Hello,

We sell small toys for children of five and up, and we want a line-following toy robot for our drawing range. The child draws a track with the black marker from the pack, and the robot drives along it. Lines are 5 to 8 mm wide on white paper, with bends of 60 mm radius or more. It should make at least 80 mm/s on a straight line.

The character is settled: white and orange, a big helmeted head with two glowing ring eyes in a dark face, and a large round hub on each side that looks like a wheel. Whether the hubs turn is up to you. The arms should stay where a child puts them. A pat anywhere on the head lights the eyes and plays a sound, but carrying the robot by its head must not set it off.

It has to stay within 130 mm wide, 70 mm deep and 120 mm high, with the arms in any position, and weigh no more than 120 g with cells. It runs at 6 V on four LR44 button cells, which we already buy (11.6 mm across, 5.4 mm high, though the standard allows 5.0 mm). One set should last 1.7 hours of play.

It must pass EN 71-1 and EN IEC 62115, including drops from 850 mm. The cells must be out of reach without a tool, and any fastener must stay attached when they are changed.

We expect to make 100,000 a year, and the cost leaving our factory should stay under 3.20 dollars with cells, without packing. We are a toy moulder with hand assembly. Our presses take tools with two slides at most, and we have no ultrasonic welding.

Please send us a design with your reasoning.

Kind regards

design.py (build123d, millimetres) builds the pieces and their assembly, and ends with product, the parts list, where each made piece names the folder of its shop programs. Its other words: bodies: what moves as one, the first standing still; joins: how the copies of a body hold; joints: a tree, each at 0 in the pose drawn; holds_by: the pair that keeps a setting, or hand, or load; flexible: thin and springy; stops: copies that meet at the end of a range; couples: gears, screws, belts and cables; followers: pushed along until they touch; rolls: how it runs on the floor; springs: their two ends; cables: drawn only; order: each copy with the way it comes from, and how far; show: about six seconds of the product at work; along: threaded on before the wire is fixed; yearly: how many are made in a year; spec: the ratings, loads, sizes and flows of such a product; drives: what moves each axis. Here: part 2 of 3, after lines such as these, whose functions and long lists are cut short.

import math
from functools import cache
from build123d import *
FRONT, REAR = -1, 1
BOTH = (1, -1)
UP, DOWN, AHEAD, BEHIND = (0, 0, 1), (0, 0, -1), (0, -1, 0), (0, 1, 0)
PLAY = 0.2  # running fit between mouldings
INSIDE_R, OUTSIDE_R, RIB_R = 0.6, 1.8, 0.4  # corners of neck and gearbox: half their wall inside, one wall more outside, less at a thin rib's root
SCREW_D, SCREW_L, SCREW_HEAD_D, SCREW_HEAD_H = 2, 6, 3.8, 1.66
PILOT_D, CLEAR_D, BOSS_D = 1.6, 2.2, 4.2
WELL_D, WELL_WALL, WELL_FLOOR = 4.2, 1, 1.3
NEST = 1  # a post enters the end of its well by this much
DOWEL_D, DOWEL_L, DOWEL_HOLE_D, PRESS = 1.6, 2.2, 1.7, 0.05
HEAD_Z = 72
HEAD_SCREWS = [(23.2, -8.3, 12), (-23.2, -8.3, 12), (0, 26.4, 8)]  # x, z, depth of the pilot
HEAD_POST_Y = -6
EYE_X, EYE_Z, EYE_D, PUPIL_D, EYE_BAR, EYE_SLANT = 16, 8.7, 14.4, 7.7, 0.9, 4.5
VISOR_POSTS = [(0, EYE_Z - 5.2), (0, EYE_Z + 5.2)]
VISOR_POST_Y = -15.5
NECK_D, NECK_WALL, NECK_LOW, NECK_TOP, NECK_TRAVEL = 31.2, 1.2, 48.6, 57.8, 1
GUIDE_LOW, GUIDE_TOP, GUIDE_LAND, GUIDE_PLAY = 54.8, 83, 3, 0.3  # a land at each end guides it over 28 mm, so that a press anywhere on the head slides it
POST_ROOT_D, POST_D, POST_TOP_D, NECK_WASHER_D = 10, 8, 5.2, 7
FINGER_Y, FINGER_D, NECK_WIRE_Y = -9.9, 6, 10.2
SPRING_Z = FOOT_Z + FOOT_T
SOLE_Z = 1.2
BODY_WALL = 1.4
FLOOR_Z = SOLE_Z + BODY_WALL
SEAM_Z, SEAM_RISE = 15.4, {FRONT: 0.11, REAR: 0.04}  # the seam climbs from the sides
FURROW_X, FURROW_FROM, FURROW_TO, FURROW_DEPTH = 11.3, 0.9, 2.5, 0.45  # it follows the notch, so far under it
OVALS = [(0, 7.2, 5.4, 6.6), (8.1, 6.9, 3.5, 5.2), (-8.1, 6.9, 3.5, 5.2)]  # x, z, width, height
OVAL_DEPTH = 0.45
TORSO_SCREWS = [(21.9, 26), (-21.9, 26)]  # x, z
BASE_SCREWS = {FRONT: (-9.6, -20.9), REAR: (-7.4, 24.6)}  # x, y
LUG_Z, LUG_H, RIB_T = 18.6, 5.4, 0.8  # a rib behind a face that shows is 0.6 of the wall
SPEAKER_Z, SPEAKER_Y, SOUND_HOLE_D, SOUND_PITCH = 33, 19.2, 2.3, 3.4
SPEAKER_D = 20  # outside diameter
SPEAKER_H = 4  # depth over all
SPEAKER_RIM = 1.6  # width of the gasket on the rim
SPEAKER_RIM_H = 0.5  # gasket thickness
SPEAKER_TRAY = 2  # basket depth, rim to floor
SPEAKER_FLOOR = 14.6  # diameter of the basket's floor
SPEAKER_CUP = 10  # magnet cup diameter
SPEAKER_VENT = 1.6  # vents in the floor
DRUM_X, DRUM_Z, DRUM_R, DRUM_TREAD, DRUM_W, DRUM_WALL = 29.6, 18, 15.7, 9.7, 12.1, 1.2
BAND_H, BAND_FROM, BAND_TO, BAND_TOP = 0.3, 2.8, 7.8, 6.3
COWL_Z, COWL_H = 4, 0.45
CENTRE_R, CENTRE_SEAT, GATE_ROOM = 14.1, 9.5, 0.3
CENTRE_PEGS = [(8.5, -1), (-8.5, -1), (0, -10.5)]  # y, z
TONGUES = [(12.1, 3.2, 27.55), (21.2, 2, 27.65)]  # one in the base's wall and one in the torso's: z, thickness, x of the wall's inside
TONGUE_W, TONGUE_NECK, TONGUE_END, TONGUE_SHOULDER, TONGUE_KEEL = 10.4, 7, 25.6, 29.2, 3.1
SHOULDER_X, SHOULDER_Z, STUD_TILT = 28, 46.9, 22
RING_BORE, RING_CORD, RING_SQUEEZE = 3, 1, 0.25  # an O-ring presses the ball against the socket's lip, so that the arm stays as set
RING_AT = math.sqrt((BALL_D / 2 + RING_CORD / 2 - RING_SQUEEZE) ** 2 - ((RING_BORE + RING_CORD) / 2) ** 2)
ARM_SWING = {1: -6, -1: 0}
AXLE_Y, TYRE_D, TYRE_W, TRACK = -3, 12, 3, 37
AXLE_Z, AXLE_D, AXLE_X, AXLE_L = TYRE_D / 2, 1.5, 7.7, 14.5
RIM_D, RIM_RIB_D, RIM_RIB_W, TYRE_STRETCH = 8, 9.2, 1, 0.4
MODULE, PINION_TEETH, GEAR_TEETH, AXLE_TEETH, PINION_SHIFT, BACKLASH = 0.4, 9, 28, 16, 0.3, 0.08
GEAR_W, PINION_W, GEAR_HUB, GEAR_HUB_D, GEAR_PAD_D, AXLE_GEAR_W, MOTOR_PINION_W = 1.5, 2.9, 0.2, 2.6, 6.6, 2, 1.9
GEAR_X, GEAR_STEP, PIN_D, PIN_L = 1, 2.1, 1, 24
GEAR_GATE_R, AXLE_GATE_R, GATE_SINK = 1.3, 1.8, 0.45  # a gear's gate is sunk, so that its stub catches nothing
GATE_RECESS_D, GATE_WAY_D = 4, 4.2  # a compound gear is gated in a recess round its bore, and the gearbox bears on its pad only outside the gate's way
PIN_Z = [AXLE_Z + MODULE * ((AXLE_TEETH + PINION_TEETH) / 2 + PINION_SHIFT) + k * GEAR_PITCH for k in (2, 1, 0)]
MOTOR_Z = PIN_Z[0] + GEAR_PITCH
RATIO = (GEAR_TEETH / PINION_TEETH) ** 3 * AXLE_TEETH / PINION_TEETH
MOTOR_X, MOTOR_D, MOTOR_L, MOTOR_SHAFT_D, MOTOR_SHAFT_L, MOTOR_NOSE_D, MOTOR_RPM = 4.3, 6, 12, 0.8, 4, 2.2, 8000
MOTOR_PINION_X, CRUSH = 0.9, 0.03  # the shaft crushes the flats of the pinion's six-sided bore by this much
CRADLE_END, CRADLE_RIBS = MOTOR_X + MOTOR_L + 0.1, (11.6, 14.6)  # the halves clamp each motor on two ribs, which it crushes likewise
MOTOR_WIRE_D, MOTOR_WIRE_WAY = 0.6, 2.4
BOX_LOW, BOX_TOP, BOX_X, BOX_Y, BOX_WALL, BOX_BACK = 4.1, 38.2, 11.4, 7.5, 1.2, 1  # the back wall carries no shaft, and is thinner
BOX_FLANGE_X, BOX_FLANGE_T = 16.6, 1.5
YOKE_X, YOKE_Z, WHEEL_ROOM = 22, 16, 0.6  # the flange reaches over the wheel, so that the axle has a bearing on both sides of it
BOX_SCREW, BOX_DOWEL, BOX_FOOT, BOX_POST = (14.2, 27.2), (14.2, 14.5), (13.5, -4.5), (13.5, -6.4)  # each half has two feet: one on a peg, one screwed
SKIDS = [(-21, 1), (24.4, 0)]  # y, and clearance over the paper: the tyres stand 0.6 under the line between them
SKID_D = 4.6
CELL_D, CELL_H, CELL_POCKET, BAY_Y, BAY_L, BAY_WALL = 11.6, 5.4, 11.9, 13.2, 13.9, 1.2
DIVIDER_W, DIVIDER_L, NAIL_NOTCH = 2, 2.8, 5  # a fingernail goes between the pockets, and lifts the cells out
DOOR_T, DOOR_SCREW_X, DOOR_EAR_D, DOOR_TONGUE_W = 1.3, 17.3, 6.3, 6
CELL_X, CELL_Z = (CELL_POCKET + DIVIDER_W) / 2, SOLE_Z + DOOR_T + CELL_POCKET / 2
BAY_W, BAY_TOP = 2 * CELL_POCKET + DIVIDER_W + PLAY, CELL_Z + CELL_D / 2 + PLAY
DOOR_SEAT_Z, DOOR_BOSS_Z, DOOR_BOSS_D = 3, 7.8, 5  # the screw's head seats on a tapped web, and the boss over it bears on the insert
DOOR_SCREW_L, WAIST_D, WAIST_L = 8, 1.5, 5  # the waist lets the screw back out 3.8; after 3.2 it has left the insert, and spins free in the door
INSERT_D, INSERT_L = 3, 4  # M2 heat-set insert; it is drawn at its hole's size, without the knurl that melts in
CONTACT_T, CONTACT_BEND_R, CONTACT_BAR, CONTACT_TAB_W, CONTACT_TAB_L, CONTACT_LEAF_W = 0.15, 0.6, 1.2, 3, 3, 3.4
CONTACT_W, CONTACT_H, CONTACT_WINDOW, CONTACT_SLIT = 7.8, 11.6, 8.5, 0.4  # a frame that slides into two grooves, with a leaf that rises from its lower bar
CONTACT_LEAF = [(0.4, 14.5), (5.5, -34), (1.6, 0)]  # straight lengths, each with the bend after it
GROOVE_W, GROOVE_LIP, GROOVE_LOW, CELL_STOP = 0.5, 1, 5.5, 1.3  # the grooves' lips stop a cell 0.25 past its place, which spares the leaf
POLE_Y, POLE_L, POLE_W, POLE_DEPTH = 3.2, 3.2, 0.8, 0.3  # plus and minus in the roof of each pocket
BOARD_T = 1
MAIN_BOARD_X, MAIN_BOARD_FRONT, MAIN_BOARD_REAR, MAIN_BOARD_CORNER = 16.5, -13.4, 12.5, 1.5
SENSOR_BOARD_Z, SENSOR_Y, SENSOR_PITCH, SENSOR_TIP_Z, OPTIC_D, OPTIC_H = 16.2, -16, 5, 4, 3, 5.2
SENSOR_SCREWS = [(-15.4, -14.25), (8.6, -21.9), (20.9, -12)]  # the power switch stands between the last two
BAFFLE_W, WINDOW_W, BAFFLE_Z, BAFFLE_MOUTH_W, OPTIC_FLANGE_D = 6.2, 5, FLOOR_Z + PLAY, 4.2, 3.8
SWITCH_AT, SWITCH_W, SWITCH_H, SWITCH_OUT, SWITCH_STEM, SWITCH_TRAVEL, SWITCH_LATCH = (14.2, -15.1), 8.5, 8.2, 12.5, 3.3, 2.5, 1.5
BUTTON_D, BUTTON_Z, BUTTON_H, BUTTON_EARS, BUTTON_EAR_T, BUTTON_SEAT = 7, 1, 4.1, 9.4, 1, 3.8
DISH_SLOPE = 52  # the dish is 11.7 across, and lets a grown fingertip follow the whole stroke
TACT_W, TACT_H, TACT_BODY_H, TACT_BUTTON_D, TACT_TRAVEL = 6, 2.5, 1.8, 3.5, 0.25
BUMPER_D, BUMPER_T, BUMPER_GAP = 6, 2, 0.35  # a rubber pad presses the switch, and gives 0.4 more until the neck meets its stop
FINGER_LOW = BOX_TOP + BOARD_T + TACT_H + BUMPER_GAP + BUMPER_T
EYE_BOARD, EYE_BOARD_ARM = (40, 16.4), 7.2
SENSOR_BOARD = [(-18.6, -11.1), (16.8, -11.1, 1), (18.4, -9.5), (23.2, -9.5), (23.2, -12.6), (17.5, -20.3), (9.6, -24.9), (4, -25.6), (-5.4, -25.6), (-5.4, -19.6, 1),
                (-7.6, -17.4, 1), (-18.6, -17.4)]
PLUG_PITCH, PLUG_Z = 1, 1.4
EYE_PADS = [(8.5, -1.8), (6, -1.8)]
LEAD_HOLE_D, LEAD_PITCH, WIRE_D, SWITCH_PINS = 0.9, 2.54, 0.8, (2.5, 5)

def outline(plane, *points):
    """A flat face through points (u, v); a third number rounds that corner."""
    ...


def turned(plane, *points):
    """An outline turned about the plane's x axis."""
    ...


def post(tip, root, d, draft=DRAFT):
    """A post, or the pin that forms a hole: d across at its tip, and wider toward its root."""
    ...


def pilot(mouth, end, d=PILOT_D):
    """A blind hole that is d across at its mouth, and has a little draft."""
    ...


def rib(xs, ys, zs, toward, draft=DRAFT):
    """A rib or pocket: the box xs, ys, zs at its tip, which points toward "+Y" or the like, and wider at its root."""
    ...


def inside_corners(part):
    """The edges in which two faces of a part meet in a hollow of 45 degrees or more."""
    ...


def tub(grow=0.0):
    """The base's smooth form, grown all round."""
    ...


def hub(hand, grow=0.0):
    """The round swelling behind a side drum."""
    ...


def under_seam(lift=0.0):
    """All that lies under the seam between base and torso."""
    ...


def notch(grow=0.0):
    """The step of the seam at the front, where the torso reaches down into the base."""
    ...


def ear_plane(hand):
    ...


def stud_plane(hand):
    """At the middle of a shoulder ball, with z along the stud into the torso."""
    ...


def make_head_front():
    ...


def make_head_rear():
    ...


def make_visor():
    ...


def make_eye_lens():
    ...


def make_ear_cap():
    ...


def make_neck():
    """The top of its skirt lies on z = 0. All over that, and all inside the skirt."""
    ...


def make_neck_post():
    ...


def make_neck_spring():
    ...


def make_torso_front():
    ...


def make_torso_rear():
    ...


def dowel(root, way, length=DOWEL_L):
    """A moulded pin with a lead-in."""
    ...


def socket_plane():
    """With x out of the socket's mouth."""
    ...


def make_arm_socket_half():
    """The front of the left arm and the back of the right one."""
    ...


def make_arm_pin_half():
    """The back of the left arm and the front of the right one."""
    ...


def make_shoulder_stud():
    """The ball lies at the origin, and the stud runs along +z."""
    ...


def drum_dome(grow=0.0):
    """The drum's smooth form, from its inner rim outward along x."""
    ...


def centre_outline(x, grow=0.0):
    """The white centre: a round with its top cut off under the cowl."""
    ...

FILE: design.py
def make_side_drum():
    low, ridge, floor = TONGUES[0][0] - DRUM_Z, DRUM_R + BAND_H, CENTRE_SEAT - DRUM_WALL
    with BuildPart() as drum:
        add(drum_dome())
        with BuildPart():  # the cowl over the top, which runs down the tread as a narrow band
            add(turned(Plane.XZ, (-2, 0), (-2, ridge - 0.08), (BAND_FROM + 1, ridge), (DRUM_TREAD + 0.6, ridge - 0.1, 1.2), (DRUM_W - 0.4 + COWL_H, 11.6, 9), (DRUM_W + COWL_H, 0)))
            with BuildPart(mode=Mode.INTERSECT):
                extrude(outline(Plane.XZ, (BAND_FROM, -20), (BAND_TO, -20), (BAND_TO, BAND_TOP), (DRUM_W + 2, 20), (-3, 20), (BAND_FROM, BAND_TOP)), 20, both=True)
                add(post((15, 0, 0), (CENTRE_SEAT, 0, 0), 2 * CENTRE_R - 0.6, 3) & rib((0, 16), (-20, 20), (COWL_Z + 0.15, 20), "+X", 0))
        with BuildPart(mode=Mode.SUBTRACT):  # the room inside
            add(turned(Plane.XZ, (-3, 0), (-3, DRUM_R - DRUM_WALL + 0.1), (DRUM_TREAD - 0.7, DRUM_R - DRUM_WALL - 0.1, 0.4), (DRUM_W - 1.5, 10.9, 6), (DRUM_W - 1.1, 0)))
            with Locations((CENTRE_SEAT - DRUM_WALL, 0, COWL_Z + DRUM_WALL + 0.1)):
                Box(10, 40, 40, align=(Align.MIN, Align.CENTER, Align.MAX), mode=Mode.SUBTRACT)
        split(bisect_by=Plane.YZ)
        extrude(centre_outline(CENTRE_SEAT, 0.1), 4, dir=(1, 0, 0), mode=Mode.SUBTRACT)
        add([post((CENTRE_SEAT - 2, y, z), (CENTRE_SEAT + 1, y, z), DOWEL_HOLE_D, 0) for y, z in CENTRE_PEGS], mode=Mode.SUBTRACT)
        # two grooved tongues: the torso's halves close on the upper one, and the lower one drops into the base's wall, on which its keel bears
        add([rib((TONGUE_END - DRUM_X, floor), (-TONGUE_W / 2, TONGUE_W / 2), (z - DRUM_Z, z + t - DRUM_Z), "-X", 0.5) for z, t, _ in TONGUES])
        add(rib((TONGUE_SHOULDER - DRUM_X - 0.1, floor), (-0.7, 0.7), (low - TONGUE_KEEL, low + 1), "-X", 0.5))
        add(tongue_grooves(low - 1), mode=Mode.SUBTRACT)
    return drum.part


def tongue_grooves(start):
    """From z = start up through both tongues: as wide as the wall in each, with a lead-in below."""
    (low, low_t, low_x), (high, high_t, high_x) = [(z - DRUM_Z, t, x - DRUM_X) for z, t, x in TONGUES]
    shoulder, top = TONGUE_SHOULDER - DRUM_X, high + high_t + 0.5
    side = [(low_x - 0.4, start), (low_x - 0.4, low - 0.2), (low_x, low + 0.6), (low_x, low + low_t + 0.5), (high_x, high - 0.5), (high_x, top),
            (shoulder, top), (shoulder, low + 0.6), (shoulder + 0.3, low - 0.2), (shoulder + 0.3, start)]
    return [Solid.extrude(outline(Plane.XZ.offset(-hand * TONGUE_NECK / 2), *side), (0, hand * (TONGUE_W - TONGUE_NECK + 2) / 2, 0)) for hand in BOTH]


def make_drum_centre():
    with BuildPart() as centre:
        extrude(centre_outline(CENTRE_SEAT), 4, dir=(1, 0, 0))
        add(drum_dome(-0.1), mode=Mode.INTERSECT)
        split(bisect_by=Plane.XY.offset(GATE_ROOM - CENTRE_R))  # a flat for the gate
        add(drum_dome(-DRUM_WALL - 0.1) & extrude(centre_outline(CENTRE_SEAT, -2), 4, dir=(1, 0, 0), mode=Mode.PRIVATE), mode=Mode.SUBTRACT)  # hollow behind
        add([dowel((CENTRE_SEAT + 1.6, y, z), (-1, 0, 0), DOWEL_L + 1.6) for y, z in CENTRE_PEGS])
    return centre.part


# ---------------------------------------------------------------- base

def gearbox_feet():
    """The feet that are screwed."""
    return [(-hand * BOX_FOOT[0], AXLE_Y + hand * BOX_FOOT[1]) for hand in BOTH]


def ovals(depth):
    with BuildPart(mode=Mode.PRIVATE) as shape:
        with BuildSketch(Plane.XZ.offset(23)):
            for x, z, w, h in OVALS:
                with Locations((x, z)):
                    RectangleRounded(w, h, w / 2 - 0.25)
        extrude(amount=depth)
    return shape.part


def door_outline(z, grow=0.0):
    with BuildSketch(Plane.XY.offset(z), mode=Mode.PRIVATE) as shape:
        with Locations((0, BAY_Y)):
            RectangleRounded(BAY_W + 2 * (BAY_WALL + grow), BAY_L + 2 * (BAY_WALL + grow), 1 + grow)
        with Locations((DOOR_SCREW_X - 2, BAY_Y)):
            SlotCenterToCenter(4, DOOR_EAR_D + 2 * grow)
    return shape.sketch


def bay(grow=0.0):
    return rib((-BAY_W / 2 - grow, BAY_W / 2 + grow), (BAY_Y - BAY_L / 2 - grow, BAY_Y + BAY_L / 2 + grow), (0, BAY_TOP + grow), "+Z", 0.5)


def contact_place(hand, end):
    """On the end wall of a pocket, under its roof, with y into the pocket."""
    return Pos(hand * CELL_X, BAY_Y + end * BAY_L / 2, BAY_TOP) * Rot(0, 0, 90 + 90 * end)


def contact_grooves():
    """Two ribs that hold a contact's frame against the wall, each with a lip that leads the cell in and then stops it."""
    edge, low = CONTACT_W / 2 + 0.1, GROOVE_LOW - BAY_TOP
    with BuildPart(mode=Mode.PRIVATE) as grooves:
        for hand in BOTH:
            add(rib((hand * (edge - GROOVE_LIP), hand * (edge + 1)), (-0.5, CELL_STOP - 0.05), (low, 0.5), "-Z", 0.5))
        add(rib((-edge, edge), (-1, GROOVE_W - 0.05), (low - 1, 0.5), "+Z", 0.5), mode=Mode.SUBTRACT)
        extrude(outline(Plane.YZ, (CELL_STOP - 0.5, low), (CELL_STOP + 0.5, low), (CELL_STOP + 0.5, low + 3)), CONTACT_W, both=True, mode=Mode.SUBTRACT)
    return grooves.part


def pole_marks():
    """The left pocket has its plus in front, and the right one behind."""
    with BuildSketch(Plane.XY.offset(BAY_TOP), mode=Mode.PRIVATE) as marks:
        for hand in BOTH:
            with Locations((hand * CELL_X, BAY_Y - POLE_Y), (hand * CELL_X, BAY_Y + POLE_Y)):
                Rectangle(POLE_L, POLE_W)
            with Locations((hand * CELL_X, BAY_Y - hand * POLE_Y)):
                Rectangle(POLE_W, POLE_L)
    return marks.sketch


def base_holes():
    """All that the underside of the base has."""
    door_top, tongue = SOLE_Z + DOOR_T, (BAY_Y - DOOR_TONGUE_W / 2 - 0.3, BAY_Y + DOOR_TONGUE_W / 2 + 0.3)
    dividers = [rib((0.1 - DIVIDER_W / 2, DIVIDER_W / 2 - 0.1), (BAY_Y + end * NAIL_NOTCH / 2, BAY_Y + end * (NAIL_NOTCH / 2 + DIVIDER_L)), (CELL_Z - 2, BAY_TOP + 1), "-Z", 0.5) for end in (FRONT, REAR)]
    grooves = [contact_place(hand, end) * contact_grooves() for hand in BOTH for end in (FRONT, REAR)]
    with BuildPart() as holes:
        add(bay() - dividers - grooves)
        extrude(pole_marks(), POLE_DEPTH, dir=(0, 0, 1))
        extrude(door_outline(door_top, 0.15), -3)
        add(post((DOOR_SCREW_X, BAY_Y, DOOR_BOSS_Z), (DOOR_SCREW_X, BAY_Y, door_top), DOOR_BOSS_D + 0.8, 3.8))
        add(pilot((DOOR_SCREW_X, BAY_Y, DOOR_BOSS_Z), (DOOR_SCREW_X, BAY_Y, DOOR_BOSS_Z + INSERT_L + 1), INSERT_D))
        add(rib((-BAY_W / 2 - 3.6, -BAY_W / 2), tongue, (FLOOR_Z + 0.05, 4.1), "+Z", 0))  # the door's tongue goes under the wall here
        add(rib((-BAY_W / 2 - BAY_WALL - 0.2, -BAY_W / 2), tongue, (0, 3), "+Z", 0))
        for hand in BOTH:  # ways for the contacts' tabs, wheel slots, reliefs for the axle gears, notches for the drums
            tab = (hand * CELL_X - (CONTACT_TAB_W + PLAY) / 2, hand * CELL_X + (CONTACT_TAB_W + PLAY) / 2)
            add([rib(tab, (BAY_Y + end * BAY_L / 2, BAY_Y + end * (BAY_L / 2 - 1)), (BAY_TOP - 1, BAY_TOP + 2), "+Z", 0) for end in (FRONT, REAR)])
            add(rib((hand * (TRACK - TYRE_W - 0.8) / 2, hand * (TRACK + TYRE_W + 1) / 2), (AXLE_Y - 5.8, AXLE_Y + 5.8), (0, 5), "+Z", 1))
            add(rib((hand * (AXLE_X - 0.4), hand * (AXLE_X + AXLE_GEAR_W + 0.4)), (AXLE_Y - 2.2, AXLE_Y + 2.2), (FLOOR_Z - 0.45, 3), "-Z", 5))
            add(rib((hand * 24, hand * 32), (-TONGUE_NECK / 2 - 0.1, TONGUE_NECK / 2 + 0.1), (TONGUES[0][0] - 0.05, 18), "-Z", 3))
        for (x, y), top in [(at, BOX_LOW - 1.1) for at in gearbox_feet()] + [(at, LUG_Z - WELL_FLOOR) for at in BASE_SCREWS.values()]:
            add([post((x, y, top), (x, y, 0), WELL_D, 0.5), post((x, y, top + 2), (x, y, top - 1), CLEAR_D, 0)])
        add([pilot((x, y, SENSOR_BOARD_Z + 0.2), (x, y, 7)) for x, y in SENSOR_SCREWS])
        with BuildSketch(Plane.XY.offset(SOLE_Z - 0.5)):
            with Locations((0, SENSOR_Y)):
                SlotCenterToCenter(2 * SENSOR_PITCH, WINDOW_W)
        extrude(amount=BODY_WALL + 0.6)
        add([post((*SWITCH_AT, 5), (*SWITCH_AT, 2), BUTTON_D + 0.7, 0), post((*SWITCH_AT, BUTTON_SEAT - 1), (*SWITCH_AT, 0), BUTTON_D + 0.6, DISH_SLOPE)])  # the button in its finger dish
    return holes.part


def make_base():
    r = WELL_D / 2 + WELL_WALL
    wells = [post((x, y, LUG_Z), (x, y, 0), 2 * r) for x, y in BASE_SCREWS.values()]
    webs = [rib((x - RIB_T / 2 + 0.1, x + RIB_T / 2 - 0.1), (y, side * 34), (0, SEAM_Z), "+Z", 0.5) for side, (x, y) in BASE_SCREWS.items()]
    x, y = BASE_SCREWS[REAR]
    webs += [rib((x - 1.8, x + 1.8), (BAY_Y + BAY_L / 2, y), (0, BAY_TOP + BAY_WALL), "+Z", 0.5)]
    x, y = SENSOR_SCREWS[-1]
    webs += [rib((x, 32), (y - RIB_T / 2 + 0.1, y + RIB_T / 2 - 0.1), (0, SEAM_Z), "+Z", 0.5)]
    webs += [rib((hand * (TONGUE_END - 0.4), hand * 32), (end * (TONGUE_W / 2 + 0.4), end * (TONGUE_W / 2 + 1.6)), (0, SEAM_Z - 0.3), "+Z", 0.5) for hand in BOTH for end in (FRONT, REAR)]  # beside each drum's tongue
    over_seam = rib((-45, 45), (-45, 45), (5, 40), "+Z", 0) - under_seam()
    with BuildPart() as base:
        add(tub())
        add([hub(hand) for hand in BOTH])
        add(over_seam + (notch() - tub(-BODY_WALL - 0.3)) - wells, mode=Mode.SUBTRACT)
        for y, clear in SKIDS:
            revolve(outline(Plane.XZ.offset(-y), (0, clear), (SKID_D / 2 - 0.9, clear + 0.1, 1), (SKID_D / 2, SOLE_Z + 0.3), (SKID_D / 2 + 0.1, SOLE_Z + 1.1), (0, SOLE_Z + 1.1)), Axis((0, y, 0), (0, 0, 1)))
        add(base_holes(), mode=Mode.SUBTRACT)
        add(ovals(10) - tub(-OVAL_DEPTH), mode=Mode.SUBTRACT)
        add((notch(FURROW_TO) - notch(FURROW_FROM) & rib((-FURROW_X, FURROW_X), (-20, -35), (0, 30), "+Y", 0)) - tub(-FURROW_DEPTH), mode=Mode.SUBTRACT)
        with BuildPart(mode=Mode.SUBTRACT):  # the room inside, less all that stands in it
            add(tub(-BODY_WALL))
            add([hub(hand, -BODY_WALL) for hand in BOTH])
            with BuildPart(mode=Mode.SUBTRACT):
                add(bay(BAY_WALL))
                extrude(door_outline(SOLE_Z + DOOR_T + BAY_WALL, BAY_WALL), -4)
                add(post((DOOR_SCREW_X, BAY_Y, DOOR_BOSS_Z + BAY_WALL), (DOOR_SCREW_X, BAY_Y, 0), DOOR_BOSS_D + 3.2, 3.8))
                add(post((DOOR_SCREW_X - 0.3, BAY_Y, DOOR_BOSS_Z + INSERT_L + 1 + BAY_WALL), (DOOR_SCREW_X - 0.3, BAY_Y, 0), 2 * INSERT_D + 0.6))
                add([post((x, y, BOX_LOW), (x, y, 0), WELL_D + 2 * WELL_WALL) for x, y in gearbox_feet()])
                for k, (x, y) in enumerate(gearbox_feet()):  # pads under the other two feet, with pegs that set the gearbox; the second peg has flats
                    add(post((-x, y, BOX_LOW), (-x, y, 0), BOSS_D - 1))
                    peg = dowel((-x, y, BOX_LOW), UP)
                    add(peg & rib((-x - 0.55, -x + 0.55), (y - 2, y + 2), (0, 10), "+Z", 0) if k else peg)
                add([post((x, y, SENSOR_BOARD_Z), (x, y, 0), BOSS_D) for x, y in SENSOR_SCREWS])
                add(post((*SWITCH_AT, BUTTON_SEAT), (*SWITCH_AT, 1), BUTTON_EARS, DISH_SLOPE))
                add(wells + webs)
    return base.part


def make_cell_door(hole=SCREW_D):
    edge = -BAY_W / 2
    with BuildPart() as door:
        extrude(door_outline(SOLE_Z), DOOR_T, dir=(0, 0, 1))
        add(post((DOOR_SCREW_X, BAY_Y, DOOR_BOSS_Z), (DOOR_SCREW_X, BAY_Y, SOLE_Z + DOOR_T), DOOR_BOSS_D, 6))
        add(post((DOOR_SCREW_X, BAY_Y, DOOR_SEAT_Z + BAY_WALL), (DOOR_SCREW_X, BAY_Y, DOOR_BOSS_Z), SCREW_D + 0.5), mode=Mode.SUBTRACT)  # room for the thread of the loose screw
        tongue = outline(Plane.XZ.offset(-BAY_Y), (edge - 0.15, SOLE_Z + DOOR_T), (edge - 0.2, 3.85), (edge - 2.9, 3.85), (edge - 2.9, 2.95), (edge - BAY_WALL, FLOOR_Z + 0.15), (edge - BAY_WALL, SOLE_Z + DOOR_T))
        extrude(tongue, DOOR_TONGUE_W / 2, both=True)
        with Locations(Plane((DOOR_SCREW_X, BAY_Y, SOLE_Z), z_dir=(0, 0, -1))):
            CounterBoreHole(hole / 2, WELL_D / 2 + 0.05, DOOR_SEAT_Z - SOLE_Z)
    return door.part


def strip(plane, start, runs):
    """The edge view of the contact's strip, from start along the plane's x; runs: a straight length and the bend after it."""
    def side(off):
        at, way, edges = Vector(start), Vector(1, 0), []
        left = lambda: Vector(-way.Y, way.X)
        for length, bend in runs:
            edges.append(Edge.make_line(at + left() * off, at + way * length + left() * off))
            at += way * length
            if bend:
                centre = at + left() * math.copysign(CONTACT_BEND_R + CONTACT_T / 2, bend)
                edges.append(Edge.make_three_point_arc(*[centre + (at + left() * off - centre).rotate(Axis.Z, bend * k / 2) for k in range(3)]))
                at, way = centre + (at - centre).rotate(Axis.Z, bend), way.rotate(Axis.Z, bend)
        return edges
    a, b = side(CONTACT_T / 2), side(-CONTACT_T / 2)
    return plane * Face(Wire([*a, *b, Edge.make_line(a[0] @ 0, b[0] @ 0), Edge.make_line(a[-1] @ 1, b[-1] @ 1)]))


def contact_tab(bent=True):
    rise, bend = BAY_WALL - CONTACT_BEND_R, (CONTACT_BEND_R + CONTACT_T / 2) * math.pi / 2
    return [(rise, 90), (CONTACT_TAB_L, 0)] if bent else [(rise + bend + CONTACT_TAB_L, 0)]


def make_cell_contact(bent=True):
    """Its back lies on y = 0 and its frame hangs under z = 0. The leaf points away from the bay's mouth, so that a cell rides up it; the tab is bent over the roof after fitting."""
    with BuildPart() as contact:
        with BuildSketch(Plane.XZ):
            Rectangle(CONTACT_W, CONTACT_H, align=(Align.CENTER, Align.MAX))
            with Locations((0, CONTACT_BAR - CONTACT_H)):
                Rectangle(CONTACT_LEAF_W + 2 * CONTACT_SLIT, CONTACT_WINDOW, align=(Align.CENTER, Align.MIN), mode=Mode.SUBTRACT)
        extrude(amount=-CONTACT_T)
        edge_view = Plane((0, 0, 0), x_dir=(0, 0, 1), z_dir=(-1, 0, 0))
        extrude(strip(edge_view, (CONTACT_BAR - CONTACT_H, CONTACT_T / 2), CONTACT_LEAF), CONTACT_LEAF_W / 2, both=True)
        extrude(strip(edge_view, (0, CONTACT_T / 2), contact_tab(bent)), CONTACT_TAB_W / 2, both=True)
    return contact.part


def make_sensor_baffle():
    """It hangs between the optics' flanges and the board, and so sets their height and lean. The emitter's light reaches the receivers only by way of the paper."""
    roof, seat, top = SENSOR_TIP_Z - BAFFLE_Z, SENSOR_TIP_Z + OPTIC_H - BAFFLE_Z, SENSOR_BOARD_Z - BAFFLE_Z
    with BuildPart() as baffle:
        with BuildSketch():
            SlotCenterToCenter(2 * SENSOR_PITCH, BAFFLE_W)
        extrude(amount=top, taper=0.5)
        with BuildSketch(Plane.XY.offset(roof)):  # one mouth for all three, from which the emitter floods the paper under both receivers
            SlotCenterToCenter(2 * SENSOR_PITCH, BAFFLE_MOUTH_W)
        extrude(amount=-roof, mode=Mode.SUBTRACT)
        for k in (-1, 0, 1):
            x = k * SENSOR_PITCH
            add([post((x, 0, seat), (x, 0, 0), OPTIC_FLANGE_D + 0.15, 1), post((x, 0, seat), (x, 0, top), OPTIC_D + 0.2, 0.5)], mode=Mode.SUBTRACT)
    return baffle.part


def make_power_button():
    with BuildPart() as button:
        Cylinder(BUTTON_D / 2, BUTTON_H, align=(Align.CENTER, Align.CENTER, Align.MIN))
        fillet(button.edges().sort_by(Axis.Z)[0], 0.6)
        with BuildSketch(Plane.XY.offset(BUTTON_H)):  # two ears keep it in the base
            SlotOverall(BUTTON_EARS, 3, rotation=45)
        extrude(amount=-BUTTON_EAR_T)
        with BuildSketch(Plane.XY.offset(SENSOR_BOARD_Z - SWITCH_OUT - BUTTON_Z)):
            Rectangle(SWITCH_STEM - PRESS, SWITCH_STEM - PRESS)
        extrude(amount=BUTTON_H, mode=Mode.SUBTRACT)
        chamfer(button.faces().sort_by(Axis.Z)[-1].inner_wires()[0].edges(), 0.3)
    return button.part


# ---------------------------------------------------------------- drive

def teeth(count, shift=0.0):
    """An involute gear of 20 degrees, with a tooth on +x."""
    pressure = math.radians(20)
    involute = lambda a: math.tan(a) - a
    base, root = MODULE * count / 2 * math.cos(pressure), MODULE * (count / 2 - 1.25 + shift)
    tip = MODULE * (count / 2 + 1 + 0.6 * shift)
    half = (math.pi / 2 + 2 * shift * math.tan(pressure) - BACKLASH / 2 / MODULE) / count + involute(pressure)
    flank = [(root, half)] + [(r, half - involute(math.acos(base / r))) for r in (base + (tip - base) * share for share in (0.03, 0.25, 0.6, 1))]
    spot = lambda r, a: Vector(r * math.cos(a), r * math.sin(a))
    edges = []
    for k in range(count):
        at, pitch = 2 * math.pi * k / count, 2 * math.pi / count
        up, down = [spot(r, at - a) for r, a in flank], [spot(r, at + a) for r, a in flank[::-1]]
        edges += [Edge.make_spline(up), Edge.make_three_point_arc(up[-1], spot(tip, at), down[0]), Edge.make_spline(down),
                  Edge.make_three_point_arc(down[-1], spot(root, at + pitch / 2), spot(root, at + pitch - half))]
    return Face(Wire(edges))


def bore(d, low, high):
    """A bore along z, with a lead-in at both ends."""
    r, lead = d / 2, 0.15
    return Solid.revolve(outline(Plane.XZ, (0, low), (r + lead, low), (r, low + 2 * lead), (r, high - 2 * lead), (r + lead, high), (0, high)), 360, Axis.Z)


def make_motor_pinion():
    with BuildPart() as pinion:
        extrude(teeth(PINION_TEETH, PINION_SHIFT), MOTOR_PINION_W, dir=(0, 0, 1))
        with BuildSketch():
            RegularPolygon(MOTOR_SHAFT_D / 2 - CRUSH, 6, major_radius=False)
        extrude(amount=MOTOR_PINION_W, mode=Mode.SUBTRACT)
        add(bore(MOTOR_SHAFT_D - 2 * CRUSH - 0.02, 0, MOTOR_PINION_W), mode=Mode.SUBTRACT)
    return pinion.part

def make_compound_gear():
    with BuildPart() as gear:
        extrude(teeth(GEAR_TEETH), GEAR_W, dir=(0, 0, 1))
        extrude(teeth(PINION_TEETH, PINION_SHIFT), GEAR_W + PINION_W, dir=(0, 0, 1))
        add([post((0, 0, -GEAR_HUB), (0, 0, 0), GEAR_PAD_D, 0), post((0, 0, 0), (0, 0, GEAR_W + PINION_W + GEAR_HUB), GEAR_HUB_D, 0)])  # thrust faces
        add(post((0, 0, GATE_SINK), (0, 0, -GEAR_HUB), GATE_RECESS_D, 10), mode=Mode.SUBTRACT)  # recess for the gate
        add(bore(PIN_D + PLAY, GATE_SINK, GEAR_W + PINION_W + GEAR_HUB), mode=Mode.SUBTRACT)
    return gear.part


def make_axle_gear():
    with BuildPart() as gear:
        extrude(teeth(AXLE_TEETH), AXLE_GEAR_W, dir=(0, 0, 1))
        add(post((0, 0, 0), (0, 0, AXLE_GEAR_W + GEAR_HUB), AXLE_D + 2, 0))
        add(post((AXLE_GATE_R, 0, GATE_SINK), (AXLE_GATE_R, 0, 0), 1.1, 10), mode=Mode.SUBTRACT)  # dimple for the gate
        add(bore(AXLE_D - PRESS, 0, AXLE_GEAR_W + GEAR_HUB), mode=Mode.SUBTRACT)
    return gear.part


def make_axle():
    """Knurled under the gear and under the wheel."""
    with BuildPart() as axle:
        Cylinder(AXLE_D / 2, AXLE_L, align=(Align.CENTER, Align.CENTER, Align.MIN))
        chamfer(axle.edges().filter_by(GeomType.CIRCLE), 0.2)
    return axle.part


def make_wheel():
    half = TYRE_W / 2
    with BuildPart() as wheel:
        Cylinder(RIM_D / 2, TYRE_W)
        Cylinder(RIM_RIB_D / 2, RIM_RIB_W)  # the rib keeps the tyre on
        Cylinder(AXLE_D / 2 + 1, TYRE_W + 2 * GEAR_HUB)
        add(bore(AXLE_D - PRESS, -half - GEAR_HUB, half + GEAR_HUB), mode=Mode.SUBTRACT)
    return wheel.part


def make_tyre():
    half, seat, groove = TYRE_W / 2, (RIM_D - TYRE_STRETCH) / 2, (RIM_RIB_D - TYRE_STRETCH) / 2
    with BuildPart() as tyre:
        revolve(outline(Plane.XZ, (seat, -half), (TYRE_D / 2, -half, 0.7), (TYRE_D / 2, half, 0.7), (seat, half), (seat, RIM_RIB_W / 2), (groove, RIM_RIB_W / 2),
                        (groove, -RIM_RIB_W / 2), (seat, -RIM_RIB_W / 2)), Axis.Z)
    return tyre.part


def gear_room(grow=0.0):
    x = BOX_X - BOX_WALL - 0.2 + grow
    return rib((-x, x), (1, BOX_BACK - BOX_Y - grow), (0, BOX_TOP - BOX_WALL - 0.2 + grow), "-Y")


def gearbox_sole():
    """The gearbox is open below, and its walls end on this slope."""
    return Plane((0, 0, BOX_LOW + 0.1), x_dir=(1, 0, 0), z_dir=(0, 0.06, 1))


def gear_rib(xs, z, clear):
    """A rib beside a gear's hub or pad, with a lead-in at its tip, which stays so far from the gear's axis."""
    blade = rib(xs, (-clear, -BOX_Y), (z - 0.6, z + 0.6), "+Y", 0.5)
    return blade.chamfer(0.5, None, blade.edges().group_by(Axis.Y)[-1].filter_by(Axis.Z))


def make_gearbox_half():
    """Two of these, face to face on y = 0, close over the pins, axles and motors."""
    inner_x, gear_l = BOX_X - BOX_WALL - 0.1, GEAR_W + PINION_W + GEAR_HUB
    along = lambda x0, x1, z, d: post((x0, 0, z), (x1, 0, z), d, 0)
    with BuildPart() as half:
        add(rib((-BOX_X + 0.1, BOX_X - 0.1), (0, -BOX_Y), (0, BOX_TOP - 0.25), "-Y"))
        fillet([edge for edge in half.edges() if edge.center().Y < -1 and edge.center().Z > 1], OUTSIDE_R)
        split(bisect_by=gearbox_sole())
        add([rib((-x, x), (0, -BOX_FLANGE_T), zs, "-Y", 0) for x, zs in ((BOX_FLANGE_X, (BOX_LOW, MOTOR_Z)), (YOKE_X, (AXLE_Z, YOKE_Z)))])
        add([along(-YOKE_X, YOKE_X, AXLE_Z, 2 * (AXLE_Z - BOX_LOW) - 0.1), along(-CRADLE_END - BOX_WALL, CRADLE_END + BOX_WALL, MOTOR_Z, MOTOR_D + 2 * BOX_WALL)])
        add([rib((hand * BOX_FLANGE_X, hand * (TRACK - BOX_FLANGE_X)), (-3, 3), (0, TYRE_D + WHEEL_ROOM), "-Y", 0) for hand in BOTH], mode=Mode.SUBTRACT)
        (x, y), r = BOX_FOOT, BOSS_D / 2
        add([rib((hand * inner_x, hand * (x + r)), (0, y - r), (BOX_LOW + 0.05, BOX_LOW + h), "-Y", 0.5) for hand, h in ((-1, 6.8), (1, 3.6))])  # feet, for a screw from below and for a peg
        x, y = BOX_POST
        add(rib((BOX_X - OUTSIDE_R - 0.2, x + r), (0, y - r), (BOX_TOP - 6.8, BOX_TOP - 0.05), "-Y", 0.5))  # post, for the main board
        split(bisect_by=Plane.XZ)
        corners = inside_corners(half.part).filter_by_position(Axis.Z, BOX_LOW + 1, BOX_TOP)
        roots = [edge for edge in corners if inner_x < abs(edge.center().X) < x + 1]  # of flange, cradles, feet and post
        yoke = corners.filter_by(Axis.Y).filter_by_position(Axis.Z, TYRE_D, YOKE_Z + 1)
        fillet([*roots, *yoke], INSIDE_R)
        x, z = BOX_SCREW
        add(post((-x, -SCREW_L, z), (-x, 0, z), BOSS_D))
        add(post((-BOX_DOWEL[0], -3, BOX_DOWEL[1]), (-BOX_DOWEL[0], 0, BOX_DOWEL[1]), DOWEL_HOLE_D + 2.1))
        with BuildPart(mode=Mode.SUBTRACT) as room:  # the gear room, less its middle wall and the ribs that keep each gear in its place
            add(gear_room())
            add(rib((-0.6, 0.6), (0, -BOX_Y), (-1, MOTOR_Z - 3), "+Y", 0.5), mode=Mode.SUBTRACT)
            for hand in BOTH:
                for k, z in enumerate(PIN_Z):
                    x = GEAR_X + k * GEAR_STEP
                    spans = [(0, x - GEAR_HUB - 0.2, GATE_WAY_D / 2)] * (k > 0) + [(x + gear_l + 0.2, BOX_X, PIN_D / 2 + 0.1)] * (k < 2)
                    add([gear_rib((hand * a, hand * b), z, clear) for a, b, clear in spans], mode=Mode.SUBTRACT)
                add(rib((hand * (MOTOR_X - 1.25), hand * (MOTOR_X - 0.05)), (-MOTOR_NOSE_D / 2 - 0.3, -BOX_Y), (MOTOR_Z - 1.5, MOTOR_Z + 1.5), "+Y", 0.5), mode=Mode.SUBTRACT)
            upright = room.edges().filter_by(Axis.Y, tolerance=2) - inside_corners(room.part)
            fillet([edge for edge in room.edges().group_by(Axis.Y)[0] + upright if edge.center().Z > 1], INSIDE_R)
        add([along(-PIN_L / 2 - 0.2, PIN_L / 2 + 0.2, z, PIN_D + 0.04) for z in PIN_Z], mode=Mode.SUBTRACT)
        add(along(-GEAR_X, GEAR_X, PIN_Z[0], GATE_WAY_D), mode=Mode.SUBTRACT)  # the middle wall clears the gates of the first gears
        add(along(-YOKE_X - 1, YOKE_X + 1, AXLE_Z, AXLE_D + PLAY), mode=Mode.SUBTRACT)
        for hand in BOTH:  # the motor's cradle with its two ribs, and the slot in which the leads rise behind it
            ribs = [along(hand * x, hand * (x + 0.8), MOTOR_Z, MOTOR_D + 1) for x in CRADLE_RIBS]
            add([along(hand * MOTOR_X, hand * CRADLE_END, MOTOR_Z, MOTOR_D + 0.15) - ribs, along(hand * MOTOR_X, hand * CRADLE_END, MOTOR_Z, MOTOR_D - 2 * CRUSH)], mode=Mode.SUBTRACT)
            add(rib((hand * (CRADLE_END - 0.2), hand * 20), (1, -MOTOR_WIRE_WAY / 2), (MOTOR_Z - 1, BOX_TOP + 1), "-Y", 0), mode=Mode.SUBTRACT)
        x, y = BOX_FOOT
        add([post((-x, y, 0), (-x, y, BOX_LOW + 5.7), PILOT_D, 0), post((x, y, 0), (x, y, BOX_LOW + DOWEL_L + 0.4), DOWEL_HOLE_D, 0)], mode=Mode.SUBTRACT)
        x, z = BOX_SCREW
        add([post((-x, 1, z), (-x, -8, z), PILOT_D, 0), post((x, 1, z), (x, -8, z), CLEAR_D, 0), post((*BOX_POST, BOX_TOP - 5.7), (*BOX_POST, BOX_TOP + 1), PILOT_D, 0)], mode=Mode.SUBTRACT)
        x, z = BOX_DOWEL
        add(post((-x, 1, z), (-x, -4, z), DOWEL_HOLE_D, 0), mode=Mode.SUBTRACT)
        add(dowel((x, 0, z), (0, 1, 0)))
    return half.part


# ---------------------------------------------------------------- boards

def main_board_screws():
    return [(hand * BOX_POST[0], AXLE_Y + hand * BOX_POST[1]) for hand in BOTH]


def main_board_outline():
    x, front, rear, c = MAIN_BOARD_X, MAIN_BOARD_FRONT, MAIN_BOARD_REAR, MAIN_BOARD_CORNER
    return [(x - c, rear), (x, rear - c), (x, front + c), (x - c, front), (c - x, front), (-x, front + c), (-x, rear - c), (c - x, rear)][::-1]


def eye_board_outline():
    x, y, a = EYE_BOARD[0] / 2, EYE_BOARD[1] / 2, EYE_BOARD_ARM / 2
    lower = [(-x, -a), (-a, -a, 1), (-a, -y), (a, -y), (a, -a, 1), (x, -a)]
    return lower + [(-u, -v, *r) for u, v, *r in lower]


def eye_board_screws():
    return [(x, z - EYE_Z) for x, z in VISOR_POSTS]


def optic_leads():
    return [(k * SENSOR_PITCH, SENSOR_Y + hand * LEAD_PITCH / 2) for k in (-1, 0, 1) for hand in BOTH]


def switch_pins():
    return [(SWITCH_AT[0] + k * SWITCH_PINS[0], SWITCH_AT[1] + hand * SWITCH_PINS[1] / 2) for hand in BOTH for k in (-1, 0, 1)]


def bare_board(corners, screws, leads=()):
    with BuildPart() as board:
        extrude(outline(Plane.XY, *corners), BOARD_T, dir=(0, 0, 1))
        with Locations(*screws):
            Hole(CLEAR_D / 2)
        if leads:
            with Locations(*leads):
                Hole(LEAD_HOLE_D / 2)
    return board.part


def make_main_board():
    return bare_board(main_board_outline(), main_board_screws())


def make_sensor_board():
    return bare_board(SENSOR_BOARD, SENSOR_SCREWS, [*optic_leads(), *switch_pins()])


def make_eye_board():
    return bare_board(eye_board_outline(), eye_board_screws(), EYE_PADS)


# ---------------------------------------------------------------- bought parts

def pan_screw(head_d, head_h, length, point):
    r = SCREW_D / 2
    with BuildPart() as screw:
        revolve(outline(Plane.XZ, (0, -length), (0.2 if point > 1 else 0.75, -length), (r, point - length), (r, 0), (head_d / 2, 0), (head_d / 2, head_h, 0.8), (0, head_h)), Axis.Z)
        with BuildSketch(Plane.XY.offset(head_h)):  # cross recess
            Rectangle(2, 0.45)
            Rectangle(0.45, 2)
        extrude(amount=-0.9, mode=Mode.SUBTRACT)
    return screw.part


def make_tapping_screw():
    return pan_screw(SCREW_HEAD_D, SCREW_HEAD_H, SCREW_L, 1.6)


def make_neck_screw():
    with BuildPart() as screw:
        add(make_tapping_screw())
        Cylinder(NECK_WASHER_D / 2, 0.5, align=(Align.CENTER, Align.CENTER, Align.MIN))
    return screw.part


def make_door_screw():
    with BuildPart() as screw:
        add(pan_screw(4, 1.6, DOOR_SCREW_L, 0.25))
        with BuildSketch():
            Circle(SCREW_D)
            Circle(WAIST_D / 2, mode=Mode.SUBTRACT)
        extrude(amount=-WAIST_L, mode=Mode.SUBTRACT)
    return screw.part


def make_door_insert():
    with BuildPart() as insert:
        Cylinder(INSERT_D / 2, INSERT_L, align=(Align.CENTER, Align.CENTER, Align.MAX))
        Hole(SCREW_D / 2)
    return insert.part


def make_gear_pin():
    with BuildPart() as pin:
        Cylinder(PIN_D / 2, PIN_L, align=(Align.CENTER, Align.CENTER, Align.MIN))
        chamfer(pin.edges().filter_by(GeomType.CIRCLE), 0.1)
    return pin.part


def make_o_ring():
    with BuildPart() as o_ring:
        Torus((RING_BORE + RING_CORD) / 2, RING_CORD / 2)
    return o_ring.part


def make_switch_pad():
    with BuildPart() as pad:
        Cone(BUMPER_D / 2 - 0.5, BUMPER_D / 2, BUMPER_T, align=(Align.CENTER, Align.CENTER, Align.MAX))
    return pad.part


def make_motor_can():
    with BuildPart() as can:
        Cylinder(MOTOR_D / 2, MOTOR_L, align=(Align.CENTER, Align.CENTER, Align.MAX))
        fillet(can.edges().group_by(Axis.Z)[-1], 0.4)
        Cylinder(MOTOR_NOSE_D / 2, 1)
        with Locations((0, 0, 0.5)):
            Hole(MOTOR_SHAFT_D / 2 + 0.03, MOTOR_L - 1.5)
    return can.part


def make_motor_shaft():
    with BuildPart() as shaft:
        with Locations((0, 0, MOTOR_SHAFT_L)):
            Cylinder(MOTOR_SHAFT_D / 2, MOTOR_SHAFT_L + MOTOR_L - 3, align=(Align.CENTER, Align.CENTER, Align.MAX))
        chamfer(shaft.edges().group_by(Axis.Z)[-1], 0.1)
    return shaft.part


def make_cell():
    """IEC LR44: the can is plus, and the cap on +z is minus."""
    r = CELL_D / 2
    with BuildPart() as cell:
        revolve(outline(Plane.XZ, (0, 0), (r, 0, 0.3), (r, CELL_H - 0.5, 0.6), (r - 1.3, CELL_H - 0.5), (r - 1.4, CELL_H), (0, CELL_H)), Axis.Z)
    return cell.part


def make_speaker_basket():
    a, b, g = SPEAKER_D / 2 - SPEAKER_RIM - 0.8, SPEAKER_FLOOR / 2, -SPEAKER_RIM_H
    with BuildPart() as basket:
        with BuildSketch(Plane.XZ):  # 0.5 mm sheet, pressed to a tray with a flat rim
            with BuildLine():
                Polyline((0, -SPEAKER_TRAY), (b, -SPEAKER_TRAY), (a, g), (SPEAKER_D / 2, g), (SPEAKER_D / 2, g - 0.5), (a + 0.5, g - 0.5), (b + 0.4, -SPEAKER_TRAY - 0.5), (0, -SPEAKER_TRAY - 0.5), close=True)
            make_face()
        revolve(axis=Axis.Z)
        with PolarLocations((SPEAKER_CUP + SPEAKER_FLOOR) / 4, 6):
            Cylinder(SPEAKER_VENT / 2, 100, mode=Mode.SUBTRACT)
        with Locations((0, 0, -SPEAKER_H)):
            Cylinder(SPEAKER_CUP / 2, SPEAKER_H - SPEAKER_TRAY, align=(Align.CENTER, Align.CENTER, Align.MIN))  # the magnet in its cup
        fillet(basket.edges().group_by(Axis.Z)[0], 0.5)
    return basket.part


def make_speaker_cone():
    a, g, c = SPEAKER_D / 2 - SPEAKER_RIM, -SPEAKER_RIM_H, SPEAKER_CUP * 0.36
    roll, low = 0.07 * SPEAKER_D, -SPEAKER_TRAY + 0.6
    with BuildPart() as cone:
        with BuildSketch(Plane.XZ):  # rim, roll, cone and dome: one curve drawn twice, 0.25 mm apart
            with BuildLine():
                for up in (0, 0.25):
                    Line((a - 0.02, g + up), (a - 0.8, g + up))
                    ThreePointArc((a - 0.8, g + up), (a - 0.8 - roll / 2, g + up + 0.1 * roll), (a - 0.8 - roll, g + up))
                    Line((a - 0.8 - roll, g + up), (c, low + up))
                    ThreePointArc((c, low + up), (c / 2, low + up + 0.19 * c), (0, low + up + 0.25 * c))
                Line((a - 0.02, g), (a - 0.02, g + 0.25))
                Line((0, low + 0.25 * c), (0, low + 0.25 * c + 0.25))
            make_face()
        revolve(axis=Axis.Z)
    return cone.part


def make_speaker_gasket():
    with BuildPart() as gasket:
        Cylinder(SPEAKER_D / 2, SPEAKER_RIM_H, align=(Align.CENTER, Align.CENTER, Align.MAX))
        Cylinder(SPEAKER_D / 2 - SPEAKER_RIM, SPEAKER_RIM_H, align=(Align.CENTER, Align.CENTER, Align.MAX), mode=Mode.SUBTRACT)
    return gasket.part


def make_speaker_terminals():
    wide = (SPEAKER_FLOOR - SPEAKER_CUP) / 2 - 0.6
    with BuildPart() as terminals:
        with Locations((0, -(SPEAKER_FLOOR + SPEAKER_CUP) / 4, -SPEAKER_TRAY - 0.5)):
            Box(SPEAKER_CUP * 0.38, wide, 0.6, align=(Align.CENTER, Align.CENTER, Align.MAX))
        with Locations((-SPEAKER_CUP * 0.1, -(SPEAKER_FLOOR + SPEAKER_CUP) / 4, -SPEAKER_TRAY - 1.1), (SPEAKER_CUP * 0.1, -(SPEAKER_FLOOR + SPEAKER_CUP) / 4, -SPEAKER_TRAY - 1.1)):
            Cylinder(min(wide, SPEAKER_CUP * 0.2) * 0.4, 0.2, align=(Align.CENTER, Align.CENTER, Align.MAX))  # solder
    return terminals.part


def make_optic(dome):
    """A 3 mm lamp or receiver, whose tip is rounded by dome: the flange stands on z = 0, and the leads run down through the board."""
    r, lead = OPTIC_D / 2, SENSOR_BOARD_Z + BOARD_T + 1 - SENSOR_TIP_Z - OPTIC_H
    with BuildPart() as optic:
        revolve(outline(Plane.XZ, (0, 0), (OPTIC_FLANGE_D / 2, 0), (OPTIC_FLANGE_D / 2, 1), (r, 1), (r, OPTIC_H, dome), (0, OPTIC_H)), Axis.Z)
        with GridLocations(0, LEAD_PITCH, 1, 2):
            Box(0.5, 0.5, lead, align=(Align.CENTER, Align.CENTER, Align.MAX))
    return optic.part


def make_power_switch_body():
    with BuildPart() as body:
        Box(SWITCH_W, SWITCH_W, SWITCH_H, align=(Align.CENTER, Align.CENTER, Align.MIN))
        chamfer(body.faces().sort_by(Axis.Z)[-1].edges(), 0.3)
        with Locations((0, 0, SWITCH_H)):
            Box(SWITCH_STEM + 0.2, SWITCH_STEM + 0.2, 3, mode=Mode.SUBTRACT)
        with Locations((0, 0, SWITCH_H - 0.7)):  # room for the stem's foot
            Box(SWITCH_STEM + 1.2, SWITCH_STEM + 1.2, SWITCH_TRAVEL + 1.1, align=(Align.CENTER, Align.CENTER, Align.MAX), mode=Mode.SUBTRACT)
        with GridLocations(*SWITCH_PINS, 3, 2):
            Box(0.6, 0.3, 3, align=(Align.CENTER, Align.CENTER, Align.MAX))
    return body.part


def make_power_switch_stem():
    foot = SWITCH_H - 1.75
    with BuildPart() as stem:
        with Locations((0, 0, foot)):
            Box(SWITCH_STEM + 1, SWITCH_STEM + 1, 1, align=(Align.CENTER, Align.CENTER, Align.MIN))
            Box(SWITCH_STEM, SWITCH_STEM, SWITCH_OUT - foot, align=(Align.CENTER, Align.CENTER, Align.MIN))
        chamfer(stem.faces().sort_by(Axis.Z)[-1].edges(), 0.3)
    return stem.part


def make_head_switch_body():
    with BuildPart() as body:
        Box(TACT_W, TACT_W, TACT_BODY_H, align=(Align.CENTER, Align.CENTER, Align.MIN))
        with GridLocations(TACT_W + 1, 4.5, 2, 2):  # terminals
            Box(2, 0.7, 0.3, align=(Align.CENTER, Align.CENTER, Align.MIN))
        with Locations((0, 0, TACT_BODY_H)):
            Cylinder(TACT_BUTTON_D / 2 + 0.1, 2.2, mode=Mode.SUBTRACT)
    return body.part


def make_head_switch_button():
    with BuildPart() as button:
        with Locations((0, 0, TACT_H)):
            Cylinder(TACT_BUTTON_D / 2, TACT_H - TACT_BODY_H + 0.8, align=(Align.CENTER, Align.CENTER, Align.MAX))
        chamfer(button.faces().sort_by(Axis.Z)[-1].edges(), 0.15)
    return button.part


# ---------------------------------------------------------------- assembly

def facing(at, way):
    """At a point, with a piece's z turned that way."""
    return Location(Plane(at, z_dir=way))


def drive_side(hand):
    return Pos(0, AXLE_Y, 0) * Rot(0, 0, 90 - 90 * hand)


def on_shaft(hand, x, z, way=1):
    """On one of the drive's axes, x from the middle, with a piece's z outward and its x up."""
    return drive_side(hand) * Location(Plane((x, 0, z), x_dir=(0, 0, 1), z_dir=(way, 0, 0)))


def arm_place(hand):
    return Pos(hand * SHOULDER_X, 0, SHOULDER_Z) * Rot(0, 0, 90 - 90 * hand + hand * ARM_SWING[hand])


def drum_place(hand):
    return Pos(hand * DRUM_X, 0, DRUM_Z) * Rot(0, 0, 90 - 90 * hand)


HEAD = Pos(0, 0, HEAD_Z)
EYE_BOARD_Y = VISOR_POST_Y + WELL_FLOOR + BOARD_T
MAIN_TOP = BOX_TOP + BOARD_T
SENSOR_TOP = SENSOR_BOARD_Z + BOARD_T

if __name__ == "__main__":
    screw, cell, receiver, contact, half = make_tapping_screw(), make_cell(), make_optic(OPTIC_D / 2 - 0.1), make_cell_contact(), make_gearbox_half()
    ear, stud, socket_half, pin_half, drum, centre = make_ear_cap(), make_shoulder_stud(), make_arm_socket_half(), make_arm_pin_half(), make_side_drum(), make_drum_centre()
    can, shaft, pinion, gear, pin = make_motor_can(), make_motor_shaft(), make_motor_pinion(), make_compound_gear(), make_gear_pin()
    axle, axle_gear, wheel, tyre, o_ring = make_axle(), make_axle_gear(), make_wheel(), make_tyre(), make_o_ring()
    switch_place = Pos(*SWITCH_AT, SENSOR_BOARD_Z) * Rot(180, 0, 0)
    speaker_place = Pos(0, SPEAKER_Y, SPEAKER_Z) * Rot(-90, 0, 0) * Rot(0, 0, -90)
    assembly = Compound(children=[
        make_base(),  # Base-1
        make_torso_front(),  # Torso front-1
        make_torso_rear(),  # Torso rear-1
        HEAD * make_head_front(),  # Head front-1
        HEAD * make_head_rear(),  # Head rear-1
        HEAD * make_visor(),  # Visor-1
        HEAD * make_eye_lens(),  # Eye lens-1
        *[HEAD * Location(ear_plane(hand)) * ear for hand in BOTH],  # Ear cap
        Pos(0, 0, NECK_TOP) * make_neck(),  # Neck-1
        Pos(0, 0, SPRING_Z) * make_neck_spring(),  # Neck spring-1
        make_neck_post(),  # Neck post-1
        Pos(0, 0, GUIDE_TOP) * make_neck_screw(),  # Neck screw-1
        Pos(0, FINGER_Y, FINGER_LOW) * make_switch_pad(),  # Switch pad-1
        *[Location(stud_plane(hand)) * stud for hand in BOTH],  # Shoulder stud
        *[arm_place(hand) * socket_half for hand in BOTH],  # Arm socket half
        *[arm_place(hand) * pin_half for hand in BOTH],  # Arm pin half
        *[arm_place(hand) * facing(-socket_plane().x_dir * RING_AT, socket_plane().x_dir) * o_ring for hand in BOTH],  # Friction ring
        *[drum_place(hand) * drum for hand in BOTH],  # Side drum
        *[drum_place(hand) * centre for hand in BOTH],  # Drum centre
        *[drive_side(hand) * half for hand in BOTH],  # Gearbox half
        *[on_shaft(hand, MOTOR_X, MOTOR_Z, -1) * can for hand in BOTH],  # Motor can
        *[on_shaft(hand, MOTOR_X, MOTOR_Z, -1) * shaft for hand in BOTH],  # Motor shaft
        *[on_shaft(hand, MOTOR_PINION_X, MOTOR_Z) * pinion for hand in BOTH],  # Motor pinion
        *[on_shaft(1, -PIN_L / 2, z) * pin for z in PIN_Z],  # Gear pin
        *[on_shaft(hand, GEAR_X + k * GEAR_STEP, z) * gear for hand in BOTH for k, z in enumerate(PIN_Z)],  # Compound gear
        *[on_shaft(hand, AXLE_X, AXLE_Z) * axle for hand in BOTH],  # Axle
        *[on_shaft(hand, AXLE_X, AXLE_Z) * axle_gear for hand in BOTH],  # Axle gear
        *[on_shaft(hand, TRACK / 2, AXLE_Z) * wheel for hand in BOTH],  # Wheel
        *[on_shaft(hand, TRACK / 2, AXLE_Z) * tyre for hand in BOTH],  # Tyre
        Pos(0, 0, BOX_TOP) * make_main_board(),  # Main board-1
        Pos(0, FINGER_Y, MAIN_TOP) * make_head_switch_body(),  # Head switch body-1
        Pos(0, FINGER_Y, MAIN_TOP) * make_head_switch_button(),  # Head switch button-1
        Pos(0, 0, SENSOR_BOARD_Z) * make_sensor_board(),  # Sensor board-1
        Pos(0, SENSOR_Y, BAFFLE_Z) * make_sensor_baffle(),  # Sensor baffle-1
        Pos(0, SENSOR_Y, SENSOR_TIP_Z + OPTIC_H) * Rot(180, 0, 0) * make_optic(0.2),  # Infrared emitter-1
        *[Pos(hand * SENSOR_PITCH, SENSOR_Y, SENSOR_TIP_Z + OPTIC_H) * Rot(180, 0, 0) * receiver for hand in BOTH],  # Line sensor
        switch_place * make_power_switch_body(),  # Power switch body-1
        switch_place * make_power_switch_stem(),  # Power switch stem-1
        Pos(*SWITCH_AT, BUTTON_Z) * make_power_button(),  # Power button-1
        Pos(0, EYE_BOARD_Y, HEAD_Z + EYE_Z) * Rot(90, 0, 0) * make_eye_board(),  # Eye board-1
        speaker_place * make_speaker_basket(),  # Speaker basket-1
        speaker_place * make_speaker_cone(),  # Speaker cone-1
        speaker_place * make_speaker_gasket(),  # Speaker gasket-1
        speaker_place * make_speaker_terminals(),  # Speaker terminals-1
        *[facing((hand * CELL_X, BAY_Y - hand * k * CELL_H, CELL_Z), (0, hand, 0)) * cell for hand in BOTH for k in (1, 0)],  # Cell
        *[contact_place(hand, end) * contact for end in (FRONT, REAR) for hand in BOTH],  # Cell contact
        make_cell_door(),  # Cell door-1
        facing((DOOR_SCREW_X, BAY_Y, DOOR_BOSS_Z), DOWN) * make_door_insert(),  # Door insert-1
        facing((DOOR_SCREW_X, BAY_Y, DOOR_SEAT_Z), DOWN) * make_door_screw(),  # Door screw-1
        *[drive_side(hand) * facing((BOX_SCREW[0], -BOX_FLANGE_T, BOX_SCREW[1]), AHEAD) * screw for hand in BOTH],  # Gearbox screw
        *[facing((x, y, BOX_LOW - 1.1), DOWN) * screw for x, y in gearbox_feet()],  # Gearbox foot screw
        *[Pos(x, y, MAIN_TOP) * screw for x, y in main_board_screws()],  # Main board screw
        *[Pos(x, y, SENSOR_TOP) * screw for x, y in SENSOR_SCREWS],  # Sensor board screw
        *[facing((x, EYE_BOARD_Y, HEAD_Z + z), BEHIND) * screw for x, z in VISOR_POSTS],  # Visor screw
        *[facing((x, HEAD_POST_Y + NEST + WELL_FLOOR, HEAD_Z + z), BEHIND) * screw for x, z, _ in HEAD_SCREWS],  # Head screw
        *[facing((x, WELL_FLOOR, z), BEHIND) * screw for x, z in TORSO_SCREWS],  # Torso screw
        *[facing((x, y, LUG_Z - WELL_FLOOR), DOWN) * screw for x, y in BASE_SCREWS.values()],  # Base screw
    ])


# ---------------------------------------------------------------- product

WHITE, ORANGE, BLACK = "#f1f0ec plastic", "#ff7a14 plastic", "#17181c plastic"
SIDES = {1: "left", -1: "right"}
SHOULDER_RANGE = {1: {"tilt": [-15, 25], "lean": [-6, 12], "turn": [-100, 100]}, -1: {"tilt": [-20, 20], "lean": [-12, 6], "turn": [-100, 100]}}
WHEEL_RPM, RUN_SECONDS = MOTOR_RPM / RATIO, 4
MOTOR = f"coreless motor 6 x 12, shaft 0.8, 6 V 0.1 W, 120 ohm, {MOTOR_RPM} rpm at 3.7 V and 10 mA"
POWER_SWITCH = "PCB latching push switch 8.5 x 8.5, self-locking, 0.5 A"
HEAD_SWITCH = "low tactile switch 6 x 6 x 2.5, surface mount, 1.6 N"
SPEAKER = "small loudspeaker 20 x 4, 32 ohm, 0.25 W"
SCREWS = ["Gearbox screw", "Gearbox foot screw", "Main board screw", "Sensor board screw", "Visor screw", "Head screw", "Torso screw", "Base screw"]


def made(name, material, finish, **more):
    return {name: {"folder": name.lower().replace(" ", "_"), "material": material, "finish": finish, **more}}


def copies(name, count=2):
    return [f"{name}-{k + 1}" for k in range(count)]


def put(names, way=None, travel=None, **more):
    return {"put": [names] if isinstance(names, str) else names, **({"from": list(way), "travel": travel} if way else {}), **more}


def drive_train(hand):
    """One side's bodies from the motor to the wheel: name, copies, height of the axis, the gear that is driven, the gear that drives on."""
    side, n, first = SIDES[hand], 1 if hand > 0 else 2, 1 if hand > 0 else 4
    gears = [f"Compound gear-{first + k}" for k in range(3)]
    return [(f"{side} rotor", [f"Motor shaft-{n}", f"Motor pinion-{n}"], MOTOR_Z, None, f"Motor pinion-{n}"),
            *[(f"{side} gear {k + 1}", [gear], PIN_Z[k], gear, gear) for k, gear in enumerate(gears)],
            (f"{side} wheel", [f"{piece}-{n}" for piece in ("Axle", "Axle gear", "Wheel", "Tyre")], AXLE_Z, f"Axle gear-{n}", None)]


def lead(colour, *through, d=WIRE_D):
    """A wire through points: (body, point, direction), or (point, direction) on the frame."""
    return {"d": d, "finish": f"{colour} plastic", "through": [[p[0] if len(p) > 2 else "frame", list(p[-2]), list(p[-1])] for p in through]}


def pair(count=2):
    """Where the wires of one plug lie beside its middle."""
    return [PLUG_PITCH * (k - (count - 1) / 2) for k in range(count)]


def contact_pad(hand, end):
    """Where a wire is soldered to the tab of a cell contact."""
    return hand * CELL_X, BAY_Y + end * (BAY_L / 2 - 2.4), BAY_TOP + BAY_WALL + CONTACT_T + 0.3
